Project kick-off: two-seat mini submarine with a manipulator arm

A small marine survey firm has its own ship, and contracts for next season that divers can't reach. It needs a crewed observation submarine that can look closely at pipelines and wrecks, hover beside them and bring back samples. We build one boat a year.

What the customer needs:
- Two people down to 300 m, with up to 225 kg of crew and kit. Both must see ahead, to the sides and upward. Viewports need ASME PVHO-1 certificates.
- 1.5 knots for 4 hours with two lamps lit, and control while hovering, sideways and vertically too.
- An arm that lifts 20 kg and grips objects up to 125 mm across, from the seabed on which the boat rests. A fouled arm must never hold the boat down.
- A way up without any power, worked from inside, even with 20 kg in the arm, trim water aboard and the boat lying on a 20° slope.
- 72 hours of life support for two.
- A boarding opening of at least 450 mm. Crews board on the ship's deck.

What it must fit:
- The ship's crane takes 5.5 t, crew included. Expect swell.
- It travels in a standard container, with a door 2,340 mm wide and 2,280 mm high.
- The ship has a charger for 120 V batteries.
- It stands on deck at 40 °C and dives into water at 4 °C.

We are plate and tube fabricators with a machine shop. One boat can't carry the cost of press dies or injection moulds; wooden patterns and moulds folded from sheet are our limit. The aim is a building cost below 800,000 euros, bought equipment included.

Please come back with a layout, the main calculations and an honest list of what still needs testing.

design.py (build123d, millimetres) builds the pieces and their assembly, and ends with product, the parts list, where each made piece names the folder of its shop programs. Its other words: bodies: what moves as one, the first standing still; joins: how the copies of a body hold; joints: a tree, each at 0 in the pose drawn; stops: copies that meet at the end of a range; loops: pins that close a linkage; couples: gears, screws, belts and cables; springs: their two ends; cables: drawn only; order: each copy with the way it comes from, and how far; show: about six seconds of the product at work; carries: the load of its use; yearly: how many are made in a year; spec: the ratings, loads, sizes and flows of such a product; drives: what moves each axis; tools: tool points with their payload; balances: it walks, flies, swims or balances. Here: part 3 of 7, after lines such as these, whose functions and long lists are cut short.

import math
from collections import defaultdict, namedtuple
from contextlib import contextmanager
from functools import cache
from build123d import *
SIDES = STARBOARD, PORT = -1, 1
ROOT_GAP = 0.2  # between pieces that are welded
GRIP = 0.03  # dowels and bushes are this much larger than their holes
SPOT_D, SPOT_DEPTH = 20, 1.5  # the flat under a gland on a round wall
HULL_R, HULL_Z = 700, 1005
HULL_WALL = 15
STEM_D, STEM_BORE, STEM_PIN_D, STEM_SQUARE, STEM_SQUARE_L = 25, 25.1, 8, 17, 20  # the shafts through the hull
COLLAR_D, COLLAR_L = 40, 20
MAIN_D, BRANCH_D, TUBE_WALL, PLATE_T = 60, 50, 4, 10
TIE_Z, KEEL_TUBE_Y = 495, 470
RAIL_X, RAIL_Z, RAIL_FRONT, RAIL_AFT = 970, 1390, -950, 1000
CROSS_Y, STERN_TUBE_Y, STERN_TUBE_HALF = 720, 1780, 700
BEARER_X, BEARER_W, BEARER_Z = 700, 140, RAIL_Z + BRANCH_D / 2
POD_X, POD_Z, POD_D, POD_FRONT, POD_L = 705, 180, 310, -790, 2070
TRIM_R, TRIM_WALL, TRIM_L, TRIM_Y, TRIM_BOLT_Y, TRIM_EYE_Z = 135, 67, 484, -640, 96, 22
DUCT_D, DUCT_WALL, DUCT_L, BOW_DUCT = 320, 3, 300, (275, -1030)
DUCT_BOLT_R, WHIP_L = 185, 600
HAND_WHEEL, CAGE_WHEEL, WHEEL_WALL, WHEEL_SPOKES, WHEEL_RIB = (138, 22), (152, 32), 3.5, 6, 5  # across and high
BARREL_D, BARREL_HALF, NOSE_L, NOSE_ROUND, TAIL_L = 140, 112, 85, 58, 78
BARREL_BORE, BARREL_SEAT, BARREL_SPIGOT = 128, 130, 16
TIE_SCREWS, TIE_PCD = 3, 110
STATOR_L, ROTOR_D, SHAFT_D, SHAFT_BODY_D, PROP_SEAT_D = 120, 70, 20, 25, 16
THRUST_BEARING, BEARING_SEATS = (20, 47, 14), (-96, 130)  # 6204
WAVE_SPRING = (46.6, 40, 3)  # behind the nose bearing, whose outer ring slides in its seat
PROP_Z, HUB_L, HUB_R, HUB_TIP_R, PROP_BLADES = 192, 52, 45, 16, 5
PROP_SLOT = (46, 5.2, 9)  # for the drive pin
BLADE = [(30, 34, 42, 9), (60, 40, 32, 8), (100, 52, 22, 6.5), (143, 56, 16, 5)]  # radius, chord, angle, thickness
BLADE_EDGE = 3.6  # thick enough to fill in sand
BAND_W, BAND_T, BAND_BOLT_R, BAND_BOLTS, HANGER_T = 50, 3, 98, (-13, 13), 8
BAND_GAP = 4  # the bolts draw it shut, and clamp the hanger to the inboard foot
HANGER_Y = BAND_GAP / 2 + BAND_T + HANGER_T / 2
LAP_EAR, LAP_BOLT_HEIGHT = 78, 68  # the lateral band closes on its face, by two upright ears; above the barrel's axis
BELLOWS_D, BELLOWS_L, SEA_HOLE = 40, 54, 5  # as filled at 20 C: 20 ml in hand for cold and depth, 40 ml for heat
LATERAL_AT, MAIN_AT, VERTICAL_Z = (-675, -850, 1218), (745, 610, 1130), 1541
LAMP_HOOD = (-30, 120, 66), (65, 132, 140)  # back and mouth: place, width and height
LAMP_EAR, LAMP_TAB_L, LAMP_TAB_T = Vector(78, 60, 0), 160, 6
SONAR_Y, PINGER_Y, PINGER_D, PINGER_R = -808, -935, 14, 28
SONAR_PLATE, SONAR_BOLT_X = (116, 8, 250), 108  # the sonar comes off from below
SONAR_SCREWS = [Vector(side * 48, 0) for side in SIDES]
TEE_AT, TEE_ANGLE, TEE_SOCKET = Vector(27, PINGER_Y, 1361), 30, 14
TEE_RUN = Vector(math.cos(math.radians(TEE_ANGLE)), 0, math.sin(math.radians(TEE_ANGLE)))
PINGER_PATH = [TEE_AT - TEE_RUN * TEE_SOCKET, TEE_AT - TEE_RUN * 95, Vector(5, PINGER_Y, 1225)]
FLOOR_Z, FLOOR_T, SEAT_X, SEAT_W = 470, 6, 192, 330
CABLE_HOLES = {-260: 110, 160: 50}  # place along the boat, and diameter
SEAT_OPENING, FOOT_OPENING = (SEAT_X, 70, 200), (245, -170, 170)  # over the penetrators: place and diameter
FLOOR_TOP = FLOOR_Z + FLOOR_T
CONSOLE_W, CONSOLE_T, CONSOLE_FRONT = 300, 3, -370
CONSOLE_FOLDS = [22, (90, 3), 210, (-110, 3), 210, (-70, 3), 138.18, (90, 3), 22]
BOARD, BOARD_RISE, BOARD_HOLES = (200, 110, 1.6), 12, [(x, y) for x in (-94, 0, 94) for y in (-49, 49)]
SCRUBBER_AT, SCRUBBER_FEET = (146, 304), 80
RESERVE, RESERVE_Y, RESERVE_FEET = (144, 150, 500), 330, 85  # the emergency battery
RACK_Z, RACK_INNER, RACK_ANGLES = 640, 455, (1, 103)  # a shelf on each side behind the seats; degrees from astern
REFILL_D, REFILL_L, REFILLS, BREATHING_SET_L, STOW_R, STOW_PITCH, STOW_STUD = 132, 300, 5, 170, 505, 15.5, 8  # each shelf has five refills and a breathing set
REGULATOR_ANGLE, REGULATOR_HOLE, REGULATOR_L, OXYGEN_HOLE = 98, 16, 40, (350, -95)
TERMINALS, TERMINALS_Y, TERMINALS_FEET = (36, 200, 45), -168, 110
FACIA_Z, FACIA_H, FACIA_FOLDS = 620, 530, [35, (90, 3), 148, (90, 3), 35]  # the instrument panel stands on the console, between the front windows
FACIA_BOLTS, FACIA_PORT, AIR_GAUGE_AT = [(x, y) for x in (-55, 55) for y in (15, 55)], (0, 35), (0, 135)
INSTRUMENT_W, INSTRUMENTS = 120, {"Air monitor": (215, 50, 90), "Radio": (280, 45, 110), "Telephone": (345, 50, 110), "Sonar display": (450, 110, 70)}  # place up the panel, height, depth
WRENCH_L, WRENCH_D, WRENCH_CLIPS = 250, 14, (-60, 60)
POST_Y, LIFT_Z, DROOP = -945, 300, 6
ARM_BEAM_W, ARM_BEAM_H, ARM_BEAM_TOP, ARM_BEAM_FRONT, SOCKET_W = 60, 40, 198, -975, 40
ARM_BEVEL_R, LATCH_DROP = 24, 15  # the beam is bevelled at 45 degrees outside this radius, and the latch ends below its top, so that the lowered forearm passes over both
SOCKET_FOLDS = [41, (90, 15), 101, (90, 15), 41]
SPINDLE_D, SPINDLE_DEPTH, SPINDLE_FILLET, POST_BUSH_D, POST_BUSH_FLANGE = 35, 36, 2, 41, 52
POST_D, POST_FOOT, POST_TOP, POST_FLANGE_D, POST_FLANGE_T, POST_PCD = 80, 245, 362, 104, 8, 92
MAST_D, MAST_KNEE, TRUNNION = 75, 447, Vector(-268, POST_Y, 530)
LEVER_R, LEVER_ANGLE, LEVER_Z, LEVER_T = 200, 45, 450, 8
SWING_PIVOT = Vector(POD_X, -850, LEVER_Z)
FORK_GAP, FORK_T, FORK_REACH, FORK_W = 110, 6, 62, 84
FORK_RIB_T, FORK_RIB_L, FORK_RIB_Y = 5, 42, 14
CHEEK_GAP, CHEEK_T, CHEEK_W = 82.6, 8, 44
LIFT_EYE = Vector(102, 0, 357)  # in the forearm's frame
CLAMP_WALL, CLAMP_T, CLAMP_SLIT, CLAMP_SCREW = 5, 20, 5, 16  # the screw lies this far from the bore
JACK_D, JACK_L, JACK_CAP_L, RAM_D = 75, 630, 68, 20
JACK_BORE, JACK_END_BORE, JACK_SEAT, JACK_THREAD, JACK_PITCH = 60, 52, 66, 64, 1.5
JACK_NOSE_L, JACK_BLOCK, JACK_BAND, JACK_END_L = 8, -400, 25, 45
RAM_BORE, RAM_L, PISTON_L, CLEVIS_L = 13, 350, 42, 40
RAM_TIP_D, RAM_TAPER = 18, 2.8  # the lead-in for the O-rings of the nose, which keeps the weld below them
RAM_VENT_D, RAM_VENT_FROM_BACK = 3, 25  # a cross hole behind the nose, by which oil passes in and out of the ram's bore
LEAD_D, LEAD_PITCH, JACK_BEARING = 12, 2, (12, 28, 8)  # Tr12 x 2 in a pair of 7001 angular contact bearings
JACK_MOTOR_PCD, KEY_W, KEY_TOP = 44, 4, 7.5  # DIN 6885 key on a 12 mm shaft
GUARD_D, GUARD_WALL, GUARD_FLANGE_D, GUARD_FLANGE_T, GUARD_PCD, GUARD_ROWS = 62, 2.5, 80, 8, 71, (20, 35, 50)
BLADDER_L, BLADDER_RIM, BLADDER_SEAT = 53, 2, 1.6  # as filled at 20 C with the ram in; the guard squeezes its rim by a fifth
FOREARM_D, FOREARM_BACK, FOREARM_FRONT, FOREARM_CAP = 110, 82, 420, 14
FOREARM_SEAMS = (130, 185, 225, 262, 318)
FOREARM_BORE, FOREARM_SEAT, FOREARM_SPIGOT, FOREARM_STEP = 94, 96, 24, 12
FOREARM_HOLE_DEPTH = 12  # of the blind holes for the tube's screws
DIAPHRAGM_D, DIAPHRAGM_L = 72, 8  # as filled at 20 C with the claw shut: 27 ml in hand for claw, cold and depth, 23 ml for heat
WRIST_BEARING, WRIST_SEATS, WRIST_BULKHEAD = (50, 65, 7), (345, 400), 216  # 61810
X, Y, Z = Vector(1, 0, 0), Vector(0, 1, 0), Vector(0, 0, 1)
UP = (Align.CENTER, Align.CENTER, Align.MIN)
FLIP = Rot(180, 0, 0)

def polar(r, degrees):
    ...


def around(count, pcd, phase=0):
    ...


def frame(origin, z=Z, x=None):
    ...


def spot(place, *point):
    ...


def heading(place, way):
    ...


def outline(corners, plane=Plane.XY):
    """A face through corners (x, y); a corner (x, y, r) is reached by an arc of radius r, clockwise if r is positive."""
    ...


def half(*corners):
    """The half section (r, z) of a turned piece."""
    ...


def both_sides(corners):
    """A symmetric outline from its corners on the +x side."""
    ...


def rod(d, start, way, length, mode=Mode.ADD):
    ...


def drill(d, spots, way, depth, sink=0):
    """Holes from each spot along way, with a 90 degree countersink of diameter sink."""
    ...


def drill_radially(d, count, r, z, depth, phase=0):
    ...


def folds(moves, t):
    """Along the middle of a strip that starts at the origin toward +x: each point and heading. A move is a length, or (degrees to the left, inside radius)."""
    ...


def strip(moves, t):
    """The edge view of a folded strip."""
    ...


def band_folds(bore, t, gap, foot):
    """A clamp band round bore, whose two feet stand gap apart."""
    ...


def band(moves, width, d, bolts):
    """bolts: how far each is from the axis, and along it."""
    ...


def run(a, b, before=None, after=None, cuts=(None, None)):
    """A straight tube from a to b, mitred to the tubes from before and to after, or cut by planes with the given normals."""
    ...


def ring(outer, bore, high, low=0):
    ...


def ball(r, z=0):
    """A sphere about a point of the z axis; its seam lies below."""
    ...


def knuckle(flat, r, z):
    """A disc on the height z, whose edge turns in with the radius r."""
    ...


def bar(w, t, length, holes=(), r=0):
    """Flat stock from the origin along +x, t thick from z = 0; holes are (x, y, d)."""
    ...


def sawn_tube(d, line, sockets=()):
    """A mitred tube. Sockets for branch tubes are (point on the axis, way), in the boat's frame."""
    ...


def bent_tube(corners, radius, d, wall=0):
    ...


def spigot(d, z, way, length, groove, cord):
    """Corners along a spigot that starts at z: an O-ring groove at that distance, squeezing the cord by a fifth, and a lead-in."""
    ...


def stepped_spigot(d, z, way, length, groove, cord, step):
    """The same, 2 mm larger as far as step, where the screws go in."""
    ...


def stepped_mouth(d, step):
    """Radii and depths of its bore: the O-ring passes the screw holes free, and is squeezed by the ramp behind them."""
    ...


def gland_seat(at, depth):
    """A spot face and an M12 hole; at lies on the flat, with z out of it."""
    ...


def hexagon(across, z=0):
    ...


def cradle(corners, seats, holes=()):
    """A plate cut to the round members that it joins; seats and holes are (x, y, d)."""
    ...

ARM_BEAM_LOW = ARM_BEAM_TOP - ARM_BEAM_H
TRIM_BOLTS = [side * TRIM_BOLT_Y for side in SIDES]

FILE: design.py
@cache
def make_hand_wheel(d, height):
    """An open, domed cage of spokes and hoops that screws onto a stud of the coaming."""
    r, hub = d / 2, 14
    crown_r = (r ** 2 + (height - 1) ** 2) / (2 * (height - 1))
    hoop = (r + hub - WHEEL_RIB) / 2
    with BuildPart() as p:
        add(ball(crown_r, height - crown_r))
        add(ball(crown_r - WHEEL_WALL, height - crown_r), mode=Mode.SUBTRACT)
        split(bisect_by=Plane.XY.offset(1))
        with BuildSketch():
            for outer, inner in ((r - 2 * WHEEL_RIB, hoop + WHEEL_RIB / 2), (hoop - WHEEL_RIB / 2, hub + 2)):
                Circle(outer)
                Circle(inner, mode=Mode.SUBTRACT)
            with PolarLocations(r / 2, WHEEL_SPOKES):
                Rectangle(r, WHEEL_RIB, mode=Mode.SUBTRACT)
        extrude(amount=height, mode=Mode.SUBTRACT)
        Cylinder(hub, height - 2, align=UP)
        Hole(6)
    return p.part


@cache
def make_aerial():
    """The whip is folded down behind the coaming for the dive."""
    with BuildPart() as p:
        revolve(half((0, 0), (22, 0), (22, 8), (9, 12), (9, 50), (13, 52), (13, 100), (0, 100)), Axis.Z)
        rod(16, (0, 0, 86), X, 110)
        rod(5, (0, 0, 86), X, WHIP_L)
    return p.part


# Thrusters: a brushless three-phase motor in oil drives the propeller directly


@cache
def make_thruster_barrel():
    mouth = lambda way: [(r, way * (BARREL_HALF - z)) for r, z in ((BARREL_SEAT / 2 + 0.8, 0), (BARREL_SEAT / 2, 2), (BARREL_SEAT / 2, BARREL_SPIGOT + 1), (BARREL_BORE / 2, BARREL_SPIGOT + 2))]
    with BuildPart() as p:
        revolve(half((BARREL_D / 2, -BARREL_HALF), (BARREL_D / 2, BARREL_HALF), *mouth(1), *mouth(-1)[::-1]), Axis.Z)
    return p.part


TIE_NUT_Z = -BARREL_HALF - 22
NOSE_RECESSES = [(14, TIE_NUT_Z), (20, TIE_NUT_Z - 32)]  # for the nuts; the wider step takes off the feather edge
GLAND_Z = -BARREL_HALF - 12
NOSE_GLAND = frame((BARREL_D / 2 - SPOT_DEPTH, 0, GLAND_Z), X)
BELLOWS_Z, NOSE_FILLER, NOSE_POCKET_D = 10 - BARREL_HALF - NOSE_L, 120, 22
WAVE_SPRING_Z = BEARING_SEATS[0] - THRUST_BEARING[2] - WAVE_SPRING[2]


@cache
def make_thruster_nose():
    r, face, tip, bore = BARREL_D / 2, -BARREL_HALF + BARREL_SPIGOT, -BARREL_HALF - NOSE_L, THRUST_BEARING[1] / 2 + 0.01
    with BuildPart() as p:
        revolve(half((0, tip + NOSE_ROUND), (r, tip + NOSE_ROUND), (r, -BARREL_HALF), *spigot(BARREL_SEAT, -BARREL_HALF, 1, BARREL_SPIGOT, 8, 3), (0, face)), Axis.Z)
        add(FLIP * knuckle(r - NOSE_ROUND, NOSE_ROUND, -tip - NOSE_ROUND))
        revolve(half((0, face), (bore + 0.5, face), (bore, face - 0.5), (bore, WAVE_SPRING_Z), (BELLOWS_D / 2, WAVE_SPRING_Z), (BELLOWS_D / 2, BELLOWS_Z), (SEA_HOLE / 2, BELLOWS_Z),
                     (SEA_HOLE / 2, tip), (0, tip)), Axis.Z, mode=Mode.SUBTRACT)
        drill(5.5, [at + Z * face for at in around(TIE_SCREWS, TIE_PCD, 60)], -Z, face - TIE_NUT_Z)
        for d, z in NOSE_RECESSES:
            drill(d, [at + Z * z for at in around(TIE_SCREWS, TIE_PCD, 60)], -Z, NOSE_L)
        drill(NOSE_POCKET_D, [polar(40, angle) + Z * face for angle in (0, NOSE_FILLER)], -Z, face - GLAND_Z + 8)  # the ways for cable and oil
        gland_seat(NOSE_GLAND, 24)
        drill_radially(8, 1, r, GLAND_Z, 26, NOSE_FILLER)
    return p.part


def compensator(d, length):
    """A rubber cup in a steel rim. The sea is inside it and the oil outside, so that no shaft seal feels the depth."""
    r = d / 2
    with BuildPart() as p:
        revolve(half((r - 3, 0), (r + GRIP / 2, 0), (r + GRIP / 2, 6), (r - 2, 6), (r - 2, length), (0, length), (0, length - 1), (r - 3, length - 1)), Axis.Z)
    return p.part


SHAFT_SEAL = (SHAFT_D, 35, 7)
SHAFT_SEAL_Z = BEARING_SEATS[1] + THRUST_BEARING[2] + 3


@cache
def make_thruster_tail():
    r, face, seat = BARREL_D / 2, BARREL_HALF - BARREL_SPIGOT, BEARING_SEATS[1] + THRUST_BEARING[2]
    tip, bore, seal = BARREL_HALF + TAIL_L, THRUST_BEARING[1] / 2, SHAFT_SEAL_Z + SHAFT_SEAL[2]
    with BuildPart() as p:
        revolve(half((11, tip), (47, tip), (r, BARREL_HALF + 6), (r, BARREL_HALF), *spigot(BARREL_SEAT, BARREL_HALF, -1, BARREL_SPIGOT, 8, 3), (45, face), (45, BEARING_SEATS[1]),
                     (bore + 0.5, BEARING_SEATS[1]), (bore, BEARING_SEATS[1] + 0.5), (bore, seat), (20, seat), (20, SHAFT_SEAL_Z - 1), (SHAFT_SEAL[1] / 2, SHAFT_SEAL_Z),
                     (SHAFT_SEAL[1] / 2, seal), (11, seal)), Axis.Z)
        drill(5, [at + Z * face for at in around(TIE_SCREWS, TIE_PCD, 60)], Z, 21)
    return p.part


PROP_PIN_Z, PROP_END = PROP_Z + 6, PROP_Z + HUB_L
SHAFT_END = PROP_END + 19


@cache
def make_thruster_shaft():
    r, back, seat = SHAFT_D / 2, BEARING_SEATS[0] - THRUST_BEARING[2], PROP_SEAT_D / 2 - 0.02
    with BuildPart() as p:
        revolve(half((0, back), (r - 1, back), (r, back + 1), (r, BEARING_SEATS[0]), (SHAFT_BODY_D / 2, BEARING_SEATS[0]), (SHAFT_BODY_D / 2, BEARING_SEATS[1]), (r, BEARING_SEATS[1]),
                     (r, PROP_Z - 1), (r - 0.5, PROP_Z), (seat, PROP_Z), (seat, PROP_END - 7), (seat - 1, PROP_END - 6), (6, PROP_END - 6), (6, SHAFT_END - 1), (5, SHAFT_END), (0, SHAFT_END)), Axis.Z)
        drill(5 - GRIP, [(-r, 0, PROP_PIN_Z)], X, SHAFT_D)
    return p.part


@cache
def make_stator():
    with BuildPart() as p:
        add(ring(BARREL_BORE - 0.1, ROTOR_D + 2, STATOR_L / 2, -STATOR_L / 2))
        add(ring(TIE_PCD - 10, ROTOR_D + 6, STATOR_L / 2 + 20, -STATOR_L / 2 - 20))
        drill(6, [at - Z * STATOR_L / 2 for at in around(TIE_SCREWS, TIE_PCD, 60)], Z, STATOR_L)
    return p.part


def blade_section(chord, t):
    """A lens with round edges, alike ahead and astern."""
    x, y = chord / 2 - BLADE_EDGE / 2, BLADE_EDGE / 2
    sag, nose = t / 2 - y, 1.02 * y
    r = (x ** 2 + sag ** 2) / (2 * sag)
    return outline([(-x, -y, -nose), (x, -y, -r), (x, y, -nose), (-x, y, -r)])


@cache
def propeller_blank():
    with BuildPart() as blade:
        for r, chord, angle, t in BLADE:
            with BuildSketch(Plane.YZ.offset(r)):
                add(Pos(0, 18) * Rot(0, 0, angle) * blade_section(chord, t))
        loft(ruled=True)
    with BuildPart() as p:
        revolve(half((0, 0), (HUB_R, 0), (HUB_R, 22), (HUB_TIP_R, HUB_L, -60), (0, HUB_L)), Axis.Z)
        with PolarLocations(0, PROP_BLADES, 18):
            add(blade.part)
    return p.part


@cache
def make_propeller():
    """The slot takes the drive pin."""
    with BuildPart() as p:
        add(propeller_blank())
        Hole(PROP_SEAT_D / 2)
        with BuildSketch():
            SlotOverall(*PROP_SLOT[:2])
        extrude(amount=PROP_SLOT[2], mode=Mode.SUBTRACT)
    return p.part


BAND_FOLDS = band_folds(BARREL_D, BAND_T, BAND_GAP, 34)


@cache
def make_thruster_band():
    return band(BAND_FOLDS, BAND_W, 6.6, [(BAND_BOLT_R, z) for z in BAND_BOLTS])


def lap_folds():
    """The front ear runs straight off the barrel; the band's other end comes over the top, and turns up behind it."""
    r, t, land = BARREL_D / 2 + BAND_T / 2, BAND_T, BAND_T + 1
    across, back = r + 1.5 * t, r - 2.5 * t - BAND_GAP
    short = math.atan2(land, across) + math.acos(back / math.hypot(across, land))
    return [LAP_EAR, (360 - math.degrees(short), BARREL_D / 2), land, (math.degrees(short) - 180, t), LAP_EAR - across * math.sin(short) + land * math.cos(short)]


LAP_FOLDS = lap_folds()
LAP_AXIS = frame((LAP_EAR, BARREL_D / 2 + BAND_T / 2, 0), Z, -X)  # in the band's sketch; +x points up the ears


@cache
def make_lap_band():
    with BuildPart() as p:
        extrude(strip(LAP_FOLDS, BAND_T), BAND_W / 2, both=True)
        drill(6.6, [(LAP_EAR - LAP_BOLT_HEIGHT, -BAND_T, z) for z in BAND_BOLTS], Y, 3 * BAND_T + BAND_GAP)
    return p.part


@cache
def make_band_lug():
    """Welded to the lap band, and bolted to the hanger."""
    start = BARREL_D / 2 + BAND_T
    return bar(BAND_W, HANGER_T, BAND_BOLT_R + 14 - start, [(BAND_BOLT_R - start, y, 6.6) for y in BAND_BOLTS], 6)


HANGER_START = BAND_BOLT_R - 14
LATERAL_SPAN = Vector(0, -CROSS_Y, RAIL_Z) - Vector(0, *LATERAL_AT[1:])  # its hanger slants up and aft, to the cross tube
LATERAL_SLANT = math.degrees(math.atan2(LATERAL_SPAN.Y, LATERAL_SPAN.Z) - math.asin(HANGER_Y / LATERAL_SPAN.length))
HANGER_REACH = {"lateral": math.sqrt(LATERAL_SPAN.length ** 2 - HANGER_Y ** 2) - BRANCH_D / 2, "main": BEARER_Z - MAIN_AT[2], "duct": math.sqrt((DUCT_D / 2 - DUCT_WALL - 0.05) ** 2 - (HANGER_Y + HANGER_T / 2) ** 2)}


@cache
def make_hanger(kind):
    return bar(BAND_W, HANGER_T, HANGER_REACH[kind] - HANGER_START, [(BAND_BOLT_R - HANGER_START, y, 6.6) for y in BAND_BOLTS])


@cache
def make_duct_hanger():
    """Its foot spreads the thruster's weight and thrust over the duct."""
    reach, neck, foot = HANGER_REACH["duct"] - HANGER_START, 36, 80
    with BuildPart() as p:
        extrude(outline([(0, -BAND_W / 2), (neck, -BAND_W / 2), (reach - 8, -foot), (reach, -foot), (reach, foot), (reach - 8, foot), (neck, BAND_W / 2), (0, BAND_W / 2)]), HANGER_T)
        drill(6.6, [(BAND_BOLT_R - HANGER_START, y, 0) for y in BAND_BOLTS], Z, HANGER_T)
    return p.part


# Lamps and sonar


@cache
def make_lamp():
    """It shines along z; the bulb lies along x, and its far end has a round cap."""
    (back, back_w, back_h), (mouth, w, h) = LAMP_HOOD

    def hood(inset):
        side = lambda a, b: both_sides([(a / 2 - inset, back + inset), (b / 2 - inset, mouth)])
        with BuildPart() as solid:
            extrude(outline(side(back_w, w), Plane.XZ), h, both=True)
            extrude(outline(side(back_h, h), Plane.YZ), w, both=True, mode=Mode.INTERSECT)
            fillet([edge for edge in solid.edges() if edge.bounding_box().size.Z > 1], 10 - inset)
        return solid.part

    with BuildPart() as p:
        add(hood(0))
        add(hood(4), mode=Mode.SUBTRACT)
        rod(22, (-62, 0, 0), X, 124)
        revolve(outline([(-58, 0), (-58, 19), (-74, 19), (-81, 15), (-85, 7), (-85, 0)]), Axis.X)
        rod(42, (58, 0, 0), X, 14)
    return p.part


@cache
def make_lamp_holder():
    with BuildPart() as p:
        rod(60, (72, 0, 0), X, 30)
        rod(42, (102, 0, 0), X, 30)
        with Locations((LAMP_EAR.X, LAMP_EAR.Y / 2 + 12, 0)):
            Box(12, LAMP_EAR.Y, 26)
        drill(8, [LAMP_EAR - X * 6], X, 12)
    return p.part


@cache
def make_lamp_tab():
    return bar(30, LAMP_TAB_T, LAMP_TAB_L, [(LAMP_TAB_L - 15, 0, 9)], r=14)


@cache
def make_sonar():
    """It hangs from z = 0."""
    with BuildPart() as p:
        revolve(half((0, 0), (58, 0), (58, -8), (35, -8), (35, -24), (88, -67), (88, -267), (80, -272), (80, -357), (10, -427, 70), (0, -427)), Axis.Z)
        drill(8, [at - Z * 62 for at in around(20, 178)], -Z, 180)
        drill(8, SONAR_SCREWS, -Z, 8)
    return p.part


@cache
def make_sonar_plate():
    width, t, length = SONAR_PLATE
    with BuildPart() as p:
        with BuildSketch():
            RectangleRounded(length, width, 40)
        extrude(amount=t)
        drill(9, both_sides([(SONAR_BOLT_X, 0)]), Z, t)
        drill(9, [at + Z * t for at in SONAR_SCREWS], -Z, t, sink=18)
    return p.part


TEE = frame(TEE_AT, TEE_RUN.cross(Y), TEE_RUN)
PINGER_STEM = run(spot(TEE, 0, 0, TEE_SOCKET), spot(TEE, 0, 0, (BEARER_Z - TEE_AT.Z) / TEE_RUN.X), cuts=(None, Z))


@cache
def make_pinger_stem():
    return sawn_tube(PINGER_D, PINGER_STEM)


@cache
def make_pinger_tee():
    """The pipe comes from -x and the stem from z; the cable enters at +x."""
    with BuildPart() as p:
        rod(18, (-26, 0, 0), X, 78)
        rod(18, (0, 0, 0), Z, 26)
        for way in (-X, Z, X):
            extrude(Plane(way * 22, z_dir=way) * hexagon(22), 14, dir=way)
        for way in (-X, Z):
            drill(PINGER_D, [way * TEE_SOCKET], way, 30)
        drill(8, [X * -TEE_SOCKET], X, 70)
    return p.part


@cache
def make_pinger_pipe():
    return bent_tube(PINGER_PATH, PINGER_R, PINGER_D, 2)


@cache
def make_pinger():
    with BuildPart() as p:
        revolve(half((PINGER_D / 2, -14), (13, -14), (13, 8), (34, 8), (34, 16), (39, 18), (39, 118), (42, 118), (42, 128), (0, 128), (0, 0), (PINGER_D / 2, 0)), Axis.Z)
    return p.part


# Cabin

FLOOR_R = math.sqrt((HULL_R - HULL_WALL) ** 2 - (HULL_Z - FLOOR_Z) ** 2) - ROOT_GAP
CONSOLE = frame((0, CONSOLE_FRONT, FLOOR_TOP + CONSOLE_T / 2), X, Y)
CONSOLE_STATIONS = folds(CONSOLE_FOLDS, CONSOLE_T)
CONSOLE_FEET = [(side * 120, CONSOLE_FRONT + x) for side in SIDES for x in (9, CONSOLE_STATIONS[-1][0].X - 9)]
PANEL = frame(CONSOLE_STATIONS[6][0] + polar(105, -20) + polar(CONSOLE_T / 2, 70), polar(1, 70), Z)  # in the console's sketch; x runs across the boat
PANEL_HOLES = {"Joystick": (22, [(-100, 30)]), "Stop button": (22, [(-100, -45)]), "Depth gauge": (52, [(95, -30)]),
               "Arm switch": (6.2, [(x, 50) for x in (20, 50, 80)]), "Grip switch": (6.2, [(110, 50)]), "Breaker": (10, [(x, -35) for x in (-55, -30, -5, 20)]),
               "Battery switch": (22, [(-48, -72)]), "Cabin socket": (22, [(48, -72)]),
               "Toggle switch": (6.2, [(x, 55) for x in (-55, -30, -5)]), "Air valve": (16, [(-45, 8), (-5, 8)])}
BOARD_AT = frame(CONSOLE_STATIONS[3][0] + Vector(CONSOLE_T / 2, 75), X, Z)  # on the inside of the front wall
REAR_WALL = frame(CONSOLE_STATIONS[9][0] + Vector(CONSOLE_T / 2, -60), X, Z)  # on its outside
FACIA = frame((FACIA_FOLDS[0] + 2 * CONSOLE_T, (FACIA_FOLDS[2] + 3 * CONSOLE_T) / 2, -FACIA_H / 2), X, Y)  # in the instrument panel's sketch: its face, with y up
FACIA_AT = frame((0, CONSOLE_FRONT + CONSOLE_STATIONS[3][0].X - CONSOLE_T / 2, FACIA_Z), Y, -X)
SEAT_SCREWS = both_sides([(135, 60)])
SCRUBBERS = [Pos(side * SCRUBBER_AT[0], SCRUBBER_AT[1], FLOOR_TOP) for side in SIDES]
RESERVE_AT, TERMINALS_AT = Pos(0, RESERVE_Y, FLOOR_TOP), Pos(0, TERMINALS_Y, FLOOR_TOP) * Rot(0, 0, 90)
FLOOR_UNITS = [("Terminal strip", TERMINALS_AT, TERMINALS_FEET), *(("Scrubber", at, SCRUBBER_FEET) for at in SCRUBBERS), ("Emergency battery", RESERVE_AT, RESERVE_FEET)]


@cache
def make_floor():
    """Each penetrator, with its stop valves, is reached through an opening over it."""
    with BuildPart() as p:
        Cylinder(FLOOR_R, FLOOR_T, align=UP)
        drill(COLLAR_D + 4, [(0, 0, 0)], Z, FLOOR_T)
        for y, d in CABLE_HOLES.items():
            drill(d, [(0, y, 0)], Z, FLOOR_T)
        for x, y, d in (SEAT_OPENING, FOOT_OPENING, (*OXYGEN_HOLE, 16)):
            drill(d, both_sides([(x, y)]), Z, FLOOR_T)
        drill(6, [*CONSOLE_FEET, *((side * SEAT_X + x, y) for side in SIDES for x, y in SEAT_SCREWS),
                  *(spot(at, 0, end * feet, -FLOOR_TOP) for name, at, feet in FLOOR_UNITS for end in SIDES)], Z, FLOOR_T)
    return p.part


@cache
def make_floor_lid():
    """It lifts out by its finger hole."""
    r = FOOT_OPENING[2] / 2
    with BuildPart() as p:
        revolve(half((14, -FLOOR_T), (r - 1.5, -FLOOR_T), (r - 0.5, 1 - FLOOR_T), (r - 0.5, 0), (r + 8, 0), (r + 8, 2), (r + 6, 4), (14, 4)), Axis.Z)
    return p.part


@cache
def make_seat():
    with BuildPart() as p:
        with BuildSketch(Plane.YZ) as s:
            Polygon((-70, 0), (190, 0), (255, 535), (190, 540), (150, 110), (-70, 130), align=None)
            fillet(s.vertices(), 20)
        extrude(amount=SEAT_W / 2, both=True)
        with BuildSketch(Plane.XZ):
            with Locations((0, 220)):
                RectangleRounded(SEAT_W + 1, 640, 70)
        extrude(amount=300, both=True, mode=Mode.INTERSECT)
        drill(6.6, SEAT_SCREWS, Z, 10)
        drill(24, [(x, y, 10) for x, y in SEAT_SCREWS], Z, 130)
    return p.part


@cache
def make_console():
    with BuildPart() as p:
        extrude(strip(CONSOLE_FOLDS, CONSOLE_T), CONSOLE_W / 2, both=True)
        drill(6.6, [(y - CONSOLE_FRONT, 5, x) for x, y in CONSOLE_FEET], -Y, 10)
        for d, spots in PANEL_HOLES.values():
            drill(d, [spot(PANEL, x, y, 1) for x, y in spots], heading(PANEL, -Z), CONSOLE_T + 2)
        drill(3.4, [spot(BOARD_AT, x, y, 1) for x, y in BOARD_HOLES], -X, CONSOLE_T + 2)
        for d, spots in ((6.6, FACIA_BOLTS), (44, [FACIA_PORT])):
            drill(d, [spot(CONSOLE.inverse() * FACIA_AT, x, y, -1) for x, y in spots], X, CONSOLE_T + 2)
        drill(8, [spot(REAR_WALL, x, 0, 1) for x in WRENCH_CLIPS], -X, CONSOLE_T + 2)
    return p.part


@cache
def make_instrument_panel():
    with BuildPart() as p:
        extrude(strip(FACIA_FOLDS, CONSOLE_T), FACIA_H / 2, both=True)
        for d, spots in ((6.6, FACIA_BOLTS), (44, [FACIA_PORT]), (PANEL_HOLES["Depth gauge"][0], [AIR_GAUGE_AT])):
            drill(d, [spot(FACIA, x, y, 1) for x, y in spots], -X, CONSOLE_T + 2)
        with BuildSketch(Plane(FACIA)):
            for y, height, depth in INSTRUMENTS.values():
                with Locations((0, y)):
                    Rectangle(INSTRUMENT_W, height)
        extrude(amount=-CONSOLE_T, mode=Mode.SUBTRACT)
    return p.part


@cache
def make_instrument(name):
    """A panel case with its bezel and two catches."""
    y, height, depth = INSTRUMENTS[name]
    r = INSTRUMENT_W / 2 - 0.1
    with BuildPart() as p:
        Box(INSTRUMENT_W + 10, height + 8, 8, align=UP)
        with Locations((0, 0, -depth)):
            Box(2 * r, height - 0.2, depth, align=UP)
        extrude(half(*both_sides([(r + 0.5, -CONSOLE_T), (r, -CONSOLE_T - 4)])), 6, both=True)
    return p.part


WRENCH_RISE = 20


@cache
def make_wrench():
    """Its socket is on z = 0, and its handle lies along x."""
    with BuildPart() as p:
        revolve(half((0, 0), (15, 0), (15, 28), (WRENCH_D / 2, 38), (WRENCH_D / 2, WRENCH_L), (0, WRENCH_L)), Axis.Z)
        rod(12, (-70, 0, WRENCH_L - 10), X, 140)
        Box(STEM_SQUARE + 0.3, STEM_SQUARE + 0.3, STEM_SQUARE_L, align=UP, mode=Mode.SUBTRACT)
    return p.part


@cache
def make_tool_clip():
    """It is pushed into its hole; the wrench lies along x."""
    with BuildPart() as p:
        Box(14, WRENCH_D + 3, WRENCH_RISE + 2.5, align=UP)
        revolve(half((0, 0), (3.9, 0), (3.9, -CONSOLE_T), (4.4, -CONSOLE_T), (3.5, -CONSOLE_T - 4), (0, -CONSOLE_T - 4)), Axis.Z)
        drill(WRENCH_D, [(-7, 0, WRENCH_RISE)], X, 14)
    return p.part


def panel_unit(above, hole, depth, t=CONSOLE_T):
    """A control in a panel: its half section above the panel, then its neck and body."""
    r = hole / 2 - 0.1
    with BuildPart() as p:
        revolve(half(*above, (r, 0), (r, -t), (r + 0.5, -t), (r, -t - 4), (r, -depth), (0, -depth)), Axis.Z)
    return p.part


@cache
def make_joystick():
    return panel_unit([(0, 110), (15, 105), (13, 55), (5, 50), (5, 30), (26, 4), (26, 0)], PANEL_HOLES["Joystick"][0], 45)


@cache
def make_stop_button():
    return panel_unit([(0, 32), (20, 28), (20, 20), (11, 16), (11, 5), (15, 5), (15, 0)], PANEL_HOLES["Stop button"][0], 45)


@cache
def make_depth_gauge():
    return panel_unit([(0, 7), (30, 7), (32, 0)], PANEL_HOLES["Depth gauge"][0], 40)


@cache
def make_arm_switch():
    return panel_unit([(0, 20), (2, 20), (1.5, 6), (3, 6), (3, 2), (5, 2), (5, 0)], PANEL_HOLES["Arm switch"][0], 18)


@cache
def make_breaker():
    return panel_unit([(0, 16), (4, 16), (4, 3), (8, 3), (8, 0)], PANEL_HOLES["Breaker"][0], 40)


@cache
def make_battery_switch():
    return panel_unit([(0, 28), (6, 28), (8, 8), (19, 6), (19, 0)], PANEL_HOLES["Battery switch"][0], 45)


@cache
def make_cabin_socket():
    return panel_unit([(0, 14), (13, 14), (13, 4), (16, 4), (16, 0)], PANEL_HOLES["Cabin socket"][0], 35)


@cache
def make_gas_valve():
    return panel_unit([(0, 30), (14, 30), (15, 18), (4, 16), (4, 4), (11, 4), (11, 0)], PANEL_HOLES["Air valve"][0], 40)


@cache
def make_oxygen_valve():
    return panel_unit([(0, 34), (16, 34), (16, 26), (21, 24), (21, 0)], REGULATOR_HOLE, REGULATOR_L, FLOOR_T)


@cache
def make_relay_board():
    with BuildPart() as p:
        Box(*BOARD, align=UP)
        drill(3.2, BOARD_HOLES, Z, BOARD[2])
    return p.part


@cache
def make_board_spacer():
    with BuildPart() as p:
        extrude(hexagon(5.5), BOARD_RISE)
        Hole(1.5)
    return p.part


@cache
def make_scrubber():
    with BuildPart() as p:
        Box(60, 2 * SCRUBBER_FEET + 20, 3, align=UP)
        revolve(half((0, 0), (66, 0), (66, 300), (72, 300), (72, 320), (45, 320), (45, 370), (0, 370)), Axis.Z)
        drill(6.6, [(0, end * SCRUBBER_FEET, 0) for end in SIDES], Z, 3)
    return p.part


STOW_SPOTS = [polar(STOW_R, 90 - STOW_PITCH * (k + 0.5)) for k in range(REFILLS + 1)]
REGULATOR_AT = polar(STOW_R, 90 - REGULATOR_ANGLE)


@cache
def make_rack():
    """Drawn for the port side, about the sphere's axis; the starboard one is turned over."""
    outer = math.sqrt((HULL_R - HULL_WALL) ** 2 - (HULL_Z - RACK_Z) ** 2) - ROOT_GAP
    first, last = (90 - angle for angle in RACK_ANGLES)
    with BuildPart() as p:
        add(ring(2 * outer, 2 * RACK_INNER, FLOOR_T / 2, -FLOOR_T / 2))
        extrude(outline([(0, 0), polar(2 * outer, last), polar(2 * outer, first)]), FLOOR_T, both=True, mode=Mode.INTERSECT)
        drill(STOW_STUD, [at + Z * FLOOR_T for at in STOW_SPOTS], -Z, 2 * FLOOR_T)
        drill(REGULATOR_HOLE, [REGULATOR_AT + Z * FLOOR_T], -Z, 2 * FLOOR_T)
    return p.part


@cache
def stowed_can(length):
    """A sealed can, which is screwed to its rack by hand."""
    r = REFILL_D / 2
    with BuildPart() as p:
        revolve(half((0, -8), (STOW_STUD / 2, -8), (STOW_STUD / 2, 0), (r - 3, 0), (r, 3), (r, length - 6), (r - 6, length), (0, length)), Axis.Z)
    return p.part


# Arm post

SOCKET_T, SOCKET_FRONT = 8, ARM_BEAM_FRONT + 4
LATCH_W, LATCH_T, LATCH_TOP, LATCH_FOOT, LATCH_PLAY = 24, 8, ARM_BEAM_TOP - LATCH_DROP, 92, 0.2
PEG_D, PEG_L, PEG_Z = 10, 68, ARM_BEAM_LOW + 15
LATCH_PIN_D, LATCH_PIN_L, LATCH_CHEEK = 8, 88, (20, 6, 24)
LATCH_PIN = Vector(0, SOCKET_FRONT + (SOCKET_T + LATCH_PIN_D) / 2 + LATCH_PLAY, ARM_BEAM_LOW - 11)
LATCH_CHEEK_X = SOCKET_W / 2 + LATCH_PLAY
BAIL_D, BAIL_R, BAIL_DROP = 4, 10, 58
BAIL_X = LATCH_CHEEK_X + LATCH_CHEEK[1] + LATCH_PLAY + BAIL_D / 2
BAIL_PATH = [(-BAIL_X, 0, 6), (-BAIL_X, 0, -BAIL_DROP), (BAIL_X, 0, -BAIL_DROP), (BAIL_X, 0, 6)]


@cache
def make_arm_beam():
    """Along y, notched onto the keel tube. The bevel of its top runs round the spindle's socket."""
    bevel = [(ARM_BEVEL_R, ARM_BEAM_TOP), (ARM_BEVEL_R + ARM_BEAM_H, ARM_BEAM_LOW), (ARM_BEVEL_R + ARM_BEAM_H, ARM_BEAM_TOP)]
    sections = {side: Pos(0, POST_Y) * half(*[(side * r, z) for r, z in bevel]) for side in SIDES}
    with BuildPart() as p:
        with Locations((0, ARM_BEAM_FRONT, ARM_BEAM_LOW)):
            Box(ARM_BEAM_W, -KEEL_TUBE_Y - ARM_BEAM_FRONT, ARM_BEAM_H, align=(Align.CENTER, Align.MIN, Align.MIN))
        revolve(sections[STARBOARD], Axis((0, POST_Y, 0), Z), 180, mode=Mode.SUBTRACT)
        for section in sections.values():
            extrude(section, -KEEL_TUBE_Y - POST_Y, dir=Y, mode=Mode.SUBTRACT)
        drill(BRANCH_D, [(-ARM_BEAM_W, -KEEL_TUBE_Y, POD_Z)], X, 2 * ARM_BEAM_W)
        drill(SPINDLE_D, [(0, POST_Y, ARM_BEAM_TOP)], -Z, SPINDLE_DEPTH)
        drill(20, [(0, POST_Y, ARM_BEAM_TOP)], -Z, ARM_BEAM_H)  # to drain the socket, and to drive the spindle out
        drill(13, [(0, TRIM_Y + y, ARM_BEAM_TOP) for y in TRIM_BOLTS], -Z, ARM_BEAM_H)
        drill(PEG_D + 0.5, [(0, ARM_BEAM_FRONT, PEG_Z)], Y, PEG_L)
    return p.part


SOCKET = frame((0, SOCKET_FRONT, ARM_BEAM_LOW), X, -Z)


@cache
def make_arm_socket():
    with BuildPart() as p:
        extrude(strip(SOCKET_FOLDS, SOCKET_T), SOCKET_W / 2, both=True)
    return p.part


@cache
def make_latch_bar():
    """Drawn with y up. Its peg locks the arm's spindle in the beam, and the pin through its cheeks keeps it home behind the socket's strap."""
    shoulder = LATCH_CHEEK_X + LATCH_CHEEK[1]
    with BuildPart() as p:
        with BuildSketch():
            for width, low, high in ((LATCH_W, LATCH_FOOT, LATCH_TOP), (LATCH_W + 14, ARM_BEAM_TOP - 28, LATCH_TOP - 4),
                                     (2 * shoulder + 4, LATCH_PIN.Z - LATCH_CHEEK[0] / 2, LATCH_PIN.Z + LATCH_CHEEK[0] / 2)):
                with Locations((0, (low + high) / 2)):
                    RectangleRounded(width, high - low, 3)
        extrude(amount=LATCH_T)
        drill(PEG_D + ROOT_GAP, [(0, PEG_Z, 0)], Z, LATCH_T)
        drill(9, [(0, LATCH_FOOT + 18, 0)], Z, LATCH_T)  # for the lanyard that draws it
    return p.part


@cache
def make_latch_peg():
    r = PEG_D / 2
    with BuildPart() as p:
        revolve(half((0, 0), (r, 0), (r, PEG_L - 2), (r - 1, PEG_L), (0, PEG_L)), Axis.Z)
    return p.part


@cache
def make_latch_cheek():
    return bar(*LATCH_CHEEK, [(LATCH_PIN.Y - ARM_BEAM_FRONT, 0, LATCH_PIN_D + 0.5)], r=8)


@cache
def make_latch_pin():
    r, end = LATCH_PIN_D / 2, LATCH_PIN_L / 2
    with BuildPart() as p:
        revolve(half((0, -end), (r - 1, -end), (r, 1 - end), (r, end - 1), (r - 1, end), (0, end)), Axis.Z)
        drill(BAIL_D - GRIP, [(-r, 0, side * BAIL_X) for side in SIDES], X, LATCH_PIN_D)
    return p.part


@cache
def make_latch_bail():
    """Its legs stick in the pin, and keep it from working out."""
    return bent_tube(BAIL_PATH, BAIL_R, BAIL_D)


SPINDLE_TOP = POST_TOP + 3.2
COLLAR_TOP = POST_FOOT - 3


@cache
def make_post_spindle():
    """It stands on the floor of its socket, so that it has no shoulder where it leaves the beam: 120 MPa at the lift's rated torque. The latch's peg lies low in it, and is drawn on board ship."""
    r, low, collar, cove = SPINDLE_D / 2 - 0.04, ARM_BEAM_TOP - SPINDLE_DEPTH, POST_BUSH_FLANGE / 2 + 1, 8
    with BuildPart() as p:
        revolve(half((0, low), (r - 1, low), (r, low + 1), (r, COLLAR_TOP - 6 - cove), (r + cove, COLLAR_TOP - 6, cove), (collar, COLLAR_TOP - 6), (collar, COLLAR_TOP),
                     (r + SPINDLE_FILLET, COLLAR_TOP), (r, COLLAR_TOP + SPINDLE_FILLET, SPINDLE_FILLET), (r, SPINDLE_TOP - 1), (r - 1, SPINDLE_TOP), (0, SPINDLE_TOP)), Axis.Z)
        drill(PEG_D + 0.5, [(0, -SPINDLE_D, PEG_Z)], Y, 2 * SPINDLE_D)
        drill(10, [(0, 0, SPINDLE_TOP)], -Z, 26)
    return p.part

@cache
def make_post():
    r, bore = POST_D / 2, POST_BUSH_D / 2
    with BuildPart() as p:
        revolve(half((bore + 0.5, POST_FOOT), (r - 2, POST_FOOT), (r, POST_FOOT + 2), (r, POST_TOP - POST_FLANGE_T), (POST_FLANGE_D / 2, POST_TOP - POST_FLANGE_T), (POST_FLANGE_D / 2, POST_TOP),
                     (bore + 0.5, POST_TOP), (bore, POST_TOP - 0.5), (bore, POST_FOOT + 0.5)), Axis.Z)
        drill(6, [at + Z * POST_TOP for at in around(6, POST_PCD, 15)], -Z, POST_FLANGE_T)
        for side in SIDES:
            drill(16, [(0, side * r, LIFT_Z)], -Y * side, 6)
            drill(12, [(0, side * r, LIFT_Z)], -Y * side, r - bore + 2)
    return p.part


@cache
def make_mast_flange():
    with BuildPart() as p:
        add(ring(POST_FLANGE_D, POST_BUSH_FLANGE + 3, POST_FLANGE_T))
        drill(6.6, around(6, POST_PCD, 15), Z, POST_FLANGE_T)
    return p.part


KNEE = Vector(0, POST_Y, MAST_KNEE)
MAST_WAY = (TRUNNION - KNEE).normalized()
MAST_END = TRUNNION - MAST_WAY * (FORK_REACH + FORK_T)
NECK_RUN = run(Vector(0, POST_Y, POST_TOP + POST_FLANGE_T), KNEE, after=MAST_END)
MAST_RUN = run(KNEE, MAST_END, before=KNEE - Z)


@cache
def make_mast_neck():
    return sawn_tube(MAST_D, NECK_RUN)


@cache
def make_mast():
    return sawn_tube(MAST_D, MAST_RUN)


@cache
def make_swing_lever():
    """Cranked, to clear the clevis at the end of the swing."""
    with BuildPart() as p:
        with BuildSketch():
            add(outline([(20, -29), (LEVER_R - 45, 14), (LEVER_R - 6, -8), (LEVER_R + 6, 8), (LEVER_R - 40, 44), (20, 24)]))
            with Locations((LEVER_R, 0)):
                Circle(10)
            Circle(MAST_D / 2 + ROOT_GAP, mode=Mode.SUBTRACT)
        extrude(amount=LEVER_T / 2, both=True)
        drill(10, [(LEVER_R, 0, LEVER_T)], -Z, 2 * LEVER_T)
    return p.part


FORK_NOSE, FORK_R = 14, 10
FORK_FOLDS = [FORK_REACH + FORK_NOSE - FORK_R, (90, FORK_R), FORK_GAP - 2 * FORK_R, (90, FORK_R), FORK_REACH + FORK_NOSE - FORK_R]
FORK_AXIS = frame((FORK_NOSE, (FORK_GAP + FORK_T) / 2, 0), Y, -X)  # in the fork's sketch: z along the trunnions, x out of its mouth
FORK_TAPER = [(0, 12), (FORK_REACH + FORK_NOSE - FORK_R - 8, FORK_W / 2)]  # half the width of a cheek, from its tip


@cache
def make_fork():
    with BuildPart() as p:
        extrude(strip(FORK_FOLDS, FORK_T), FORK_W / 2, both=True)
        for side in SIDES:
            extrude(half(*[(x, side * z) for x, z in (*FORK_TAPER, (0, FORK_W / 2))]), 2 * FORK_GAP, both=True, mode=Mode.SUBTRACT)
        drill(12, [(FORK_NOSE, -FORK_T, 0)], Y, 2 * FORK_GAP)
    return p.part


@cache
def make_fork_rib():
    with BuildPart() as p:
        extrude(outline([(0, 0), (FORK_RIB_L, 0), (FORK_RIB_L, 12), (0, 5)]), FORK_RIB_T / 2, both=True)
    return p.part


BRACKET_Y = SWING_PIVOT.Y + FORK_REACH + FORK_T + PLATE_T / 2


@cache
def make_jack_bracket():
    return cradle([(-FORK_W / 2, POD_Z + 100), (FORK_W / 2, POD_Z + 100), (FORK_W / 2, LEVER_Z + 45), (-FORK_W / 2, LEVER_Z + 45)], [(0, POD_Z, POD_D)])


# Screw jacks

JACK_MOUTH, JACK_THREAD_END = 11, 24  # depth of the sealing bore and of the thread in each tube end
JACK_BACK = -JACK_L + JACK_END_L
JACK_TUBES = {"barrel": (-JACK_NOSE_L, JACK_BLOCK), "motor": (JACK_BLOCK - JACK_BAND, JACK_BACK)}


@cache
def make_jack_tube(which):
    front, back = JACK_TUBES[which]
    core = (JACK_THREAD - JACK_PITCH) / 2
    steps = [(JACK_SEAT / 2 + 0.6, 0), (JACK_SEAT / 2, 1.5), (JACK_SEAT / 2, JACK_MOUTH), (JACK_THREAD / 2, JACK_MOUTH), (JACK_THREAD / 2, JACK_THREAD_END + 2),
             (core, JACK_THREAD_END + 2), (core, JACK_THREAD_END + 6), (JACK_BORE / 2, JACK_THREAD_END + 7)]
    with BuildPart() as p:
        revolve(half((JACK_D / 2, back), (JACK_D / 2, front), *[(r, front - z) for r, z in steps], *[(r, back + z) for r, z in steps[::-1]]), Axis.Z)
    return p.part


def jack_plug(z, way):
    """Corners of the sealed, threaded end that screws into a jack tube."""
    r = JACK_THREAD / 2
    return [*spigot(JACK_SEAT, z, way, JACK_MOUTH - 0.5, 5.5, 2)[:-1], *[(a, z + way * b) for a, b in ((JACK_SEAT / 2 - 0.03, JACK_MOUTH - 0.5), (r - 1.2, JACK_MOUTH - 0.5), (r - 1.2, JACK_MOUTH + 3), (r, JACK_MOUTH + 3), (r, JACK_THREAD_END - 1), (r - 1, JACK_THREAD_END))]]


NOSE_BACK = -JACK_NOSE_L - JACK_THREAD_END


@cache
def make_jack_nose():
    """Two O-rings wipe and seal the ram; the bronze bush behind them guides it."""
    r = RAM_D / 2 + 0.1
    grooves = [corner for z in (-3, -9) for corner in ((r, z), (r + 1.5, z), (r + 1.5, z - 2.7), (r, z - 2.7))]
    with BuildPart() as p:
        revolve(half((JACK_D / 2 - 2, 0), (JACK_D / 2, -2), (JACK_D / 2, -JACK_NOSE_L), *jack_plug(-JACK_NOSE_L, -1), (12.5, NOSE_BACK), (12, NOSE_BACK + 0.5), (12, NOSE_BACK + 15), (r, NOSE_BACK + 15),
                     *grooves[::-1], (r, 0)), Axis.Z)
        drill(5, around(2, 56), -Z, 6)  # for a pin spanner
    return p.part


BLOCK_FRONT, BLOCK_BACK = JACK_BLOCK + JACK_THREAD_END, JACK_BLOCK - JACK_BAND - JACK_THREAD_END
JACK_SEATS = (BLOCK_FRONT - JACK_BEARING[2], BLOCK_FRONT - 3 * JACK_BEARING[2] - 4)  # back faces of the two thrust bearings
COUPLING_L, COUPLING_D = 40, 22
COUPLING_SCREW_Z = JACK_SEATS[1] - 10
JACK_GLAND = frame((0, JACK_D / 2 + 2.5 - SPOT_DEPTH, 13 - JACK_L), Y)


@cache
def make_bearing_block():
    r, back = JACK_BEARING[1] / 2, JACK_SEATS[1] + JACK_BEARING[2]
    with BuildPart() as p:
        revolve(half((r + 0.5, BLOCK_FRONT), *jack_plug(JACK_BLOCK, 1)[::-1], (JACK_D / 2, JACK_BLOCK), (JACK_D / 2, JACK_BLOCK - JACK_BAND), *jack_plug(JACK_BLOCK - JACK_BAND, -1),
                     (16.5, BLOCK_BACK), (16, BLOCK_BACK + 0.5), (16, JACK_SEATS[1]), (r, JACK_SEATS[1]), (r, back), (r - 2, back), (r - 2, JACK_SEATS[0]), (r, JACK_SEATS[0]), (r, BLOCK_FRONT - 0.5)), Axis.Z)
        drill(5.5, [at + Z * BLOCK_FRONT for at in around(3, JACK_MOTOR_PCD)], -Z, BLOCK_FRONT - BLOCK_BACK)
        drill(9.5, [at + Z * BLOCK_FRONT for at in around(3, JACK_MOTOR_PCD)], -Z, 20)
        drill(8, [(-JACK_D / 2, 0, COUPLING_SCREW_Z)], X, 24)  # oil filler, and the way to the coupling's cross screw
        drill(6, [polar(25.5, angle) + Z * BLOCK_FRONT for angle in (60, 300)], -Z, BLOCK_FRONT - BLOCK_BACK)  # the oil's way past the motor to the bladder
    return p.part


@cache
def make_jack_end():
    """It carries the cable gland, and the bladder that keeps the oil at sea pressure."""
    back = -JACK_L
    with BuildPart() as p:
        revolve(half((8, back), (JACK_D / 2 + 2, back), (JACK_D / 2 + 2.5, back + 0.5), (JACK_D / 2 + 2.5, JACK_BACK), *jack_plug(JACK_BACK, 1),
                     (JACK_END_BORE / 2, JACK_BACK + JACK_THREAD_END), (JACK_END_BORE / 2, back + 3), (8, back + 3)), Axis.Z)
        gland_seat(JACK_GLAND, 15)
        drill(4, [at + Z * back for at in around(4, GUARD_PCD, 45)], Z, 13)
    return p.part


@cache
def make_bladder():
    """It holds 120 ml as drawn, 140 ml at 45 C on deck, and 16 ml at 4 C and 300 m with the ram out; the guard leaves it 150 ml."""
    r = GUARD_D / 2 - GUARD_WALL - 0.3
    with BuildPart() as p:
        revolve(half((r - 1, 0), (GUARD_D / 2, 0), (GUARD_D / 2, -BLADDER_RIM), (r, -BLADDER_RIM), (r, 5 - BLADDER_L), (r - 5, -BLADDER_L, 5), (0, -BLADDER_L), (0, 1 - BLADDER_L),
                     (r - 5, 1 - BLADDER_L), (r - 1, 5 - BLADDER_L, -4)), Axis.Z)
    return p.part


@cache
def make_bladder_guard():
    r, bore, flange = GUARD_D / 2, GUARD_D / 2 - GUARD_WALL, GUARD_FLANGE_D / 2
    with BuildPart() as p:
        revolve(half((r + 0.3, 0), (flange, 0), (flange, -GUARD_FLANGE_T), (r, -GUARD_FLANGE_T), (r, 1.5 - JACK_CAP_L), (r - 1.5, -JACK_CAP_L), (0, -JACK_CAP_L),
                     (0, GUARD_WALL - JACK_CAP_L), (bore, GUARD_WALL - JACK_CAP_L), (bore, -BLADDER_SEAT), (r + 0.3, -BLADDER_SEAT)), Axis.Z)
        drill(4.5, around(4, GUARD_PCD, 45), -Z, GUARD_FLANGE_T)
        for z in GUARD_ROWS:
            drill_radially(5, 8, r, -z, 4)
    return p.part


@cache
def make_lead_screw():
    """Its journal lies in the two bearings. The collar takes the push, and the coupling's cross screw the pull."""
    with BuildPart() as p:
        rod(LEAD_D - 0.1, (0, 0, BLOCK_FRONT), Z, -BLOCK_FRONT - 45)
        rod(15, (0, 0, BLOCK_FRONT), Z, 4)
        rod(LEAD_D, (0, 0, BLOCK_FRONT), -Z, BLOCK_FRONT - JACK_SEATS[1])
        rod(LEAD_D - 0.02, (0, 0, JACK_SEATS[1]), -Z, 19)
        drill(5.1, [(-LEAD_D, 0, COUPLING_SCREW_Z)], X, 2 * LEAD_D)
    return p.part


def keyed_bore(low, high):
    drill(LEAD_D, [(0, 0, low)], Z, high - low)
    with Locations((0, 0, low)):
        Box(KEY_TOP + 0.3, KEY_W, high - low, align=(Align.MIN, Align.CENTER, Align.MIN), mode=Mode.SUBTRACT)


@cache
def make_coupling():
    with BuildPart() as p:
        revolve(half((0, 0), (8.5, 0), (8.5, -2), (COUPLING_D / 2, -2), (COUPLING_D / 2, -COUPLING_L), (0, -COUPLING_L)), Axis.Z)
        keyed_bore(-COUPLING_L, 0)
        drill(5, [(0, -COUPLING_D / 2, COUPLING_SCREW_Z - JACK_SEATS[1])], Y, COUPLING_D)
    return p.part


def gearmotor(d, gear_l, motor_d, length, pilot, pcd, count):
    """A planetary gearmotor's case, hanging back from its face on z = 0."""
    with BuildPart() as p:
        revolve(half((6.1, 3), (pilot / 2, 3), (pilot / 2, 0), (d / 2, 0), (d / 2, -gear_l), (motor_d / 2, -gear_l), (motor_d / 2, -length), (0, -length), (0, -12), (8.1, -12), (8.1, -7.8), (6.1, -7.8)), Axis.Z)
        drill(5, around(count, pcd), -Z, 12)
    return p.part


@cache
def make_jack_motor():
    return gearmotor(52, 50, 48, 128, 31.9, JACK_MOTOR_PCD, 3)


@cache
def make_motor_shaft():
    with BuildPart() as p:
        rod(LEAD_D, (0, 0, -11.9), Z, 35.9)
        rod(16, (0, 0, -11.9), Z, 4)
        with Locations((KEY_TOP - 2, 0, 15)):
            Box(4, KEY_W - 0.04, 14)
    return p.part


@cache
def make_ram():
    """Its tip is on z = 0."""
    with BuildPart() as p:
        revolve(half((RAM_BORE / 2, 0), (RAM_TIP_D / 2, 0), (RAM_D / 2, -RAM_TAPER), (RAM_D / 2, 1 - RAM_L), (RAM_D / 2 - 1, -RAM_L), (RAM_BORE / 2, -RAM_L)), Axis.Z)
        drill(RAM_VENT_D, [(0, -RAM_D / 2, RAM_VENT_FROM_BACK - RAM_L)], Y, RAM_D)
    return p.part


@cache
def make_ram_end():
    with BuildPart() as p:
        revolve(half((0, -10), (RAM_BORE / 2 - 0.6, -10), (RAM_BORE / 2 - 0.05, -9), (RAM_BORE / 2 - 0.05, 0), (RAM_TIP_D / 2, 0), (RAM_TIP_D / 2, 4), (4, 4), (4, 7), (5, 7), (5, 19), (4, 20), (0, 20)), Axis.Z)
    return p.part


NUT_L, NUT_D = 18, 18.4


@cache
def make_piston():
    """The ram screws in and clamps the bronze nut, whose front face is on z = 0."""
    r, front = JACK_BORE / 2 - 0.15, PISTON_L - NUT_L - 5
    with BuildPart() as p:
        revolve(half((RAM_D / 2, front), (r - 1, front), (r, front - 1), (r, front - PISTON_L + 1), (r - 1, front - PISTON_L), (7.7, front - PISTON_L), (7.7, -NUT_L),
                     (9.25, -NUT_L), (9.25, -2), (RAM_D / 2, -2)), Axis.Z)
        drill(8, [at + Z * front for at in around(4, 42)], -Z, PISTON_L)  # oil passages
    return p.part


@cache
def make_clevis():
    """DIN 71752 G10 x 20, drawn about its pin, which lies along y."""
    with BuildPart() as p:
        with BuildSketch(Plane.XZ) as s:
            with Locations((0, -8)):
                Rectangle(22, 40)
            fillet(s.vertices().group_by(Axis.Y)[-1], 10)
        extrude(amount=10, both=True)
        rod(18, (0, 0, -28), -Z, CLEVIS_L - 28)
        Box(30, 10.2, 40, mode=Mode.SUBTRACT)
        drill(10, [(0, -10, 0)], Y, 20)
        drill(10, [(0, 0, -CLEVIS_L)], Z, 20)
    return p.part


@cache
def make_clevis_pin():
    with BuildPart() as p:
        revolve(half((0, 13), (7.5, 13), (7.5, 10), (4.97, 10), (4.97, -10.1), (4, -10.1), (4, -11.15), (4.97, -11.15), (4.97, -13), (4.4, -13.6), (0, -13.6)), Axis.Z)
    return p.part


def clamp_ring(bore, lugs):
    """A slit ring with its ears toward -x; its screw lies along y. lugs: outlines that stand out from it."""
    r = bore / 2 + CLAMP_WALL
    with BuildPart() as p:
        with BuildSketch() as s:
            Circle(r)
            with Locations((-r - 5.5, 0)):
                Rectangle(27, 28)
            add([outline(corners) for corners in lugs])
            fillet(s.vertices().filter_by(lambda v: abs(math.hypot(v.X, v.Y) - r) < 0.01 and abs(v.Y) > 1), 5.5)
            Circle(bore / 2, mode=Mode.SUBTRACT)
            with Locations((-r, 0)):
                Rectangle(44, CLAMP_SLIT, mode=Mode.SUBTRACT)
        extrude(amount=CLAMP_T / 2, both=True)
        drill(9, [(-bore / 2 - CLAMP_SCREW, -14, 0)], Y, 14)
        drill(8, [(-bore / 2 - CLAMP_SCREW, 14, 0)], -Y, 14)
    return p.part


@cache
def make_trunnion_collar():
    with BuildPart() as p:
        add(clamp_ring(JACK_D, [both_sides([(12, FORK_GAP / 2 - 0.5), (12, 0.5 - FORK_GAP / 2)])]))
        for side in SIDES:
            drill(10, [(0, side * FORK_GAP / 2, 0)], -Y * side, 20)
    return p.part


@cache
def make_lift_band():
    eye = [(0, 4.9), (LIFT_EYE.X + 10, 4.9)]
    with BuildPart() as p:
        add(clamp_ring(FOREARM_D, [[*eye, *[(x, -y) for x, y in eye[::-1]]]]))
        drill(10, [(LIFT_EYE.X, -10, 0)], Y, 20)
    return p.part


# Forearm and wrist

TUBE_BACK, TUBE_FRONT = FOREARM_BACK + FOREARM_CAP, FOREARM_FRONT - FOREARM_CAP
FOREARM_SCREW_ZS, DIAPHRAGM_Z = (TUBE_BACK + 8, TUBE_FRONT - 8), FOREARM_BACK + 5


@cache
def make_cheek():
    with BuildPart() as p:
        with BuildSketch():
            Circle(CHEEK_W / 2)
            Rectangle(FOREARM_BACK, CHEEK_W, align=(Align.MIN, Align.CENTER))
        extrude(amount=CHEEK_T / 2, both=True)
        drill(18, [(0, 0, CHEEK_T)], -Z, 2 * CHEEK_T)
    return p.part


@cache
def make_forearm_cap():
    """Its recess holds the diaphragm that keeps the forearm's oil at sea pressure."""
    r = FOREARM_D / 2
    with BuildPart() as p:
        revolve(half((SEA_HOLE / 2, FOREARM_BACK), (r - 0.5, FOREARM_BACK), (r, FOREARM_BACK + 0.5), (r, TUBE_BACK), *stepped_spigot(FOREARM_SEAT, TUBE_BACK, 1, FOREARM_SPIGOT, 17, 2, FOREARM_STEP),
                     (DIAPHRAGM_D / 2, TUBE_BACK + FOREARM_SPIGOT), (DIAPHRAGM_D / 2, DIAPHRAGM_Z), (SEA_HOLE / 2, DIAPHRAGM_Z)), Axis.Z)
        drill_radially(5, 4, FOREARM_SEAT / 2 + 1, FOREARM_SCREW_ZS[0], FOREARM_HOLE_DEPTH, 45)
    return p.part


FOREARM_GLAND_Z = 130
FOREARM_GLAND = frame((FOREARM_D / 2 - SPOT_DEPTH, 0, FOREARM_GLAND_Z), X)


@cache
def make_forearm_tube():
    r = FOREARM_D / 2
    steps = [*stepped_mouth(FOREARM_SEAT, FOREARM_STEP), (FOREARM_SEAT / 2, FOREARM_SPIGOT + 1), (FOREARM_BORE / 2, FOREARM_SPIGOT + 2)]
    seams = [corner for z in FOREARM_SEAMS for corner in ((r, z + 15), (r - 1, z + 15), (r - 1, z + 18), (r, z + 18))]
    with BuildPart() as p:
        revolve(half((r, TUBE_BACK), *seams, (r, TUBE_FRONT), *[(a, TUBE_FRONT - z) for a, z in steps], *[(a, TUBE_BACK + z) for a, z in steps[::-1]]), Axis.Z)
        for z in FOREARM_SCREW_ZS:
            drill_radially(5.5, 4, r, z, 9, 45)
        gland_seat(FOREARM_GLAND, 10)
        drill(8, [(0, r, FOREARM_GLAND_Z)], -Y, 10)  # oil filler
    return p.part


WRIST_SEAL, WRIST_SLEEVE_PCD = (55, 68, 8), 82
WRIST_SEAL_Z = FOREARM_FRONT - WRIST_SEAL[2] - 2
BULKHEAD_FACE, WRIST_PILOT_D = WRIST_BULKHEAD + 8, 32
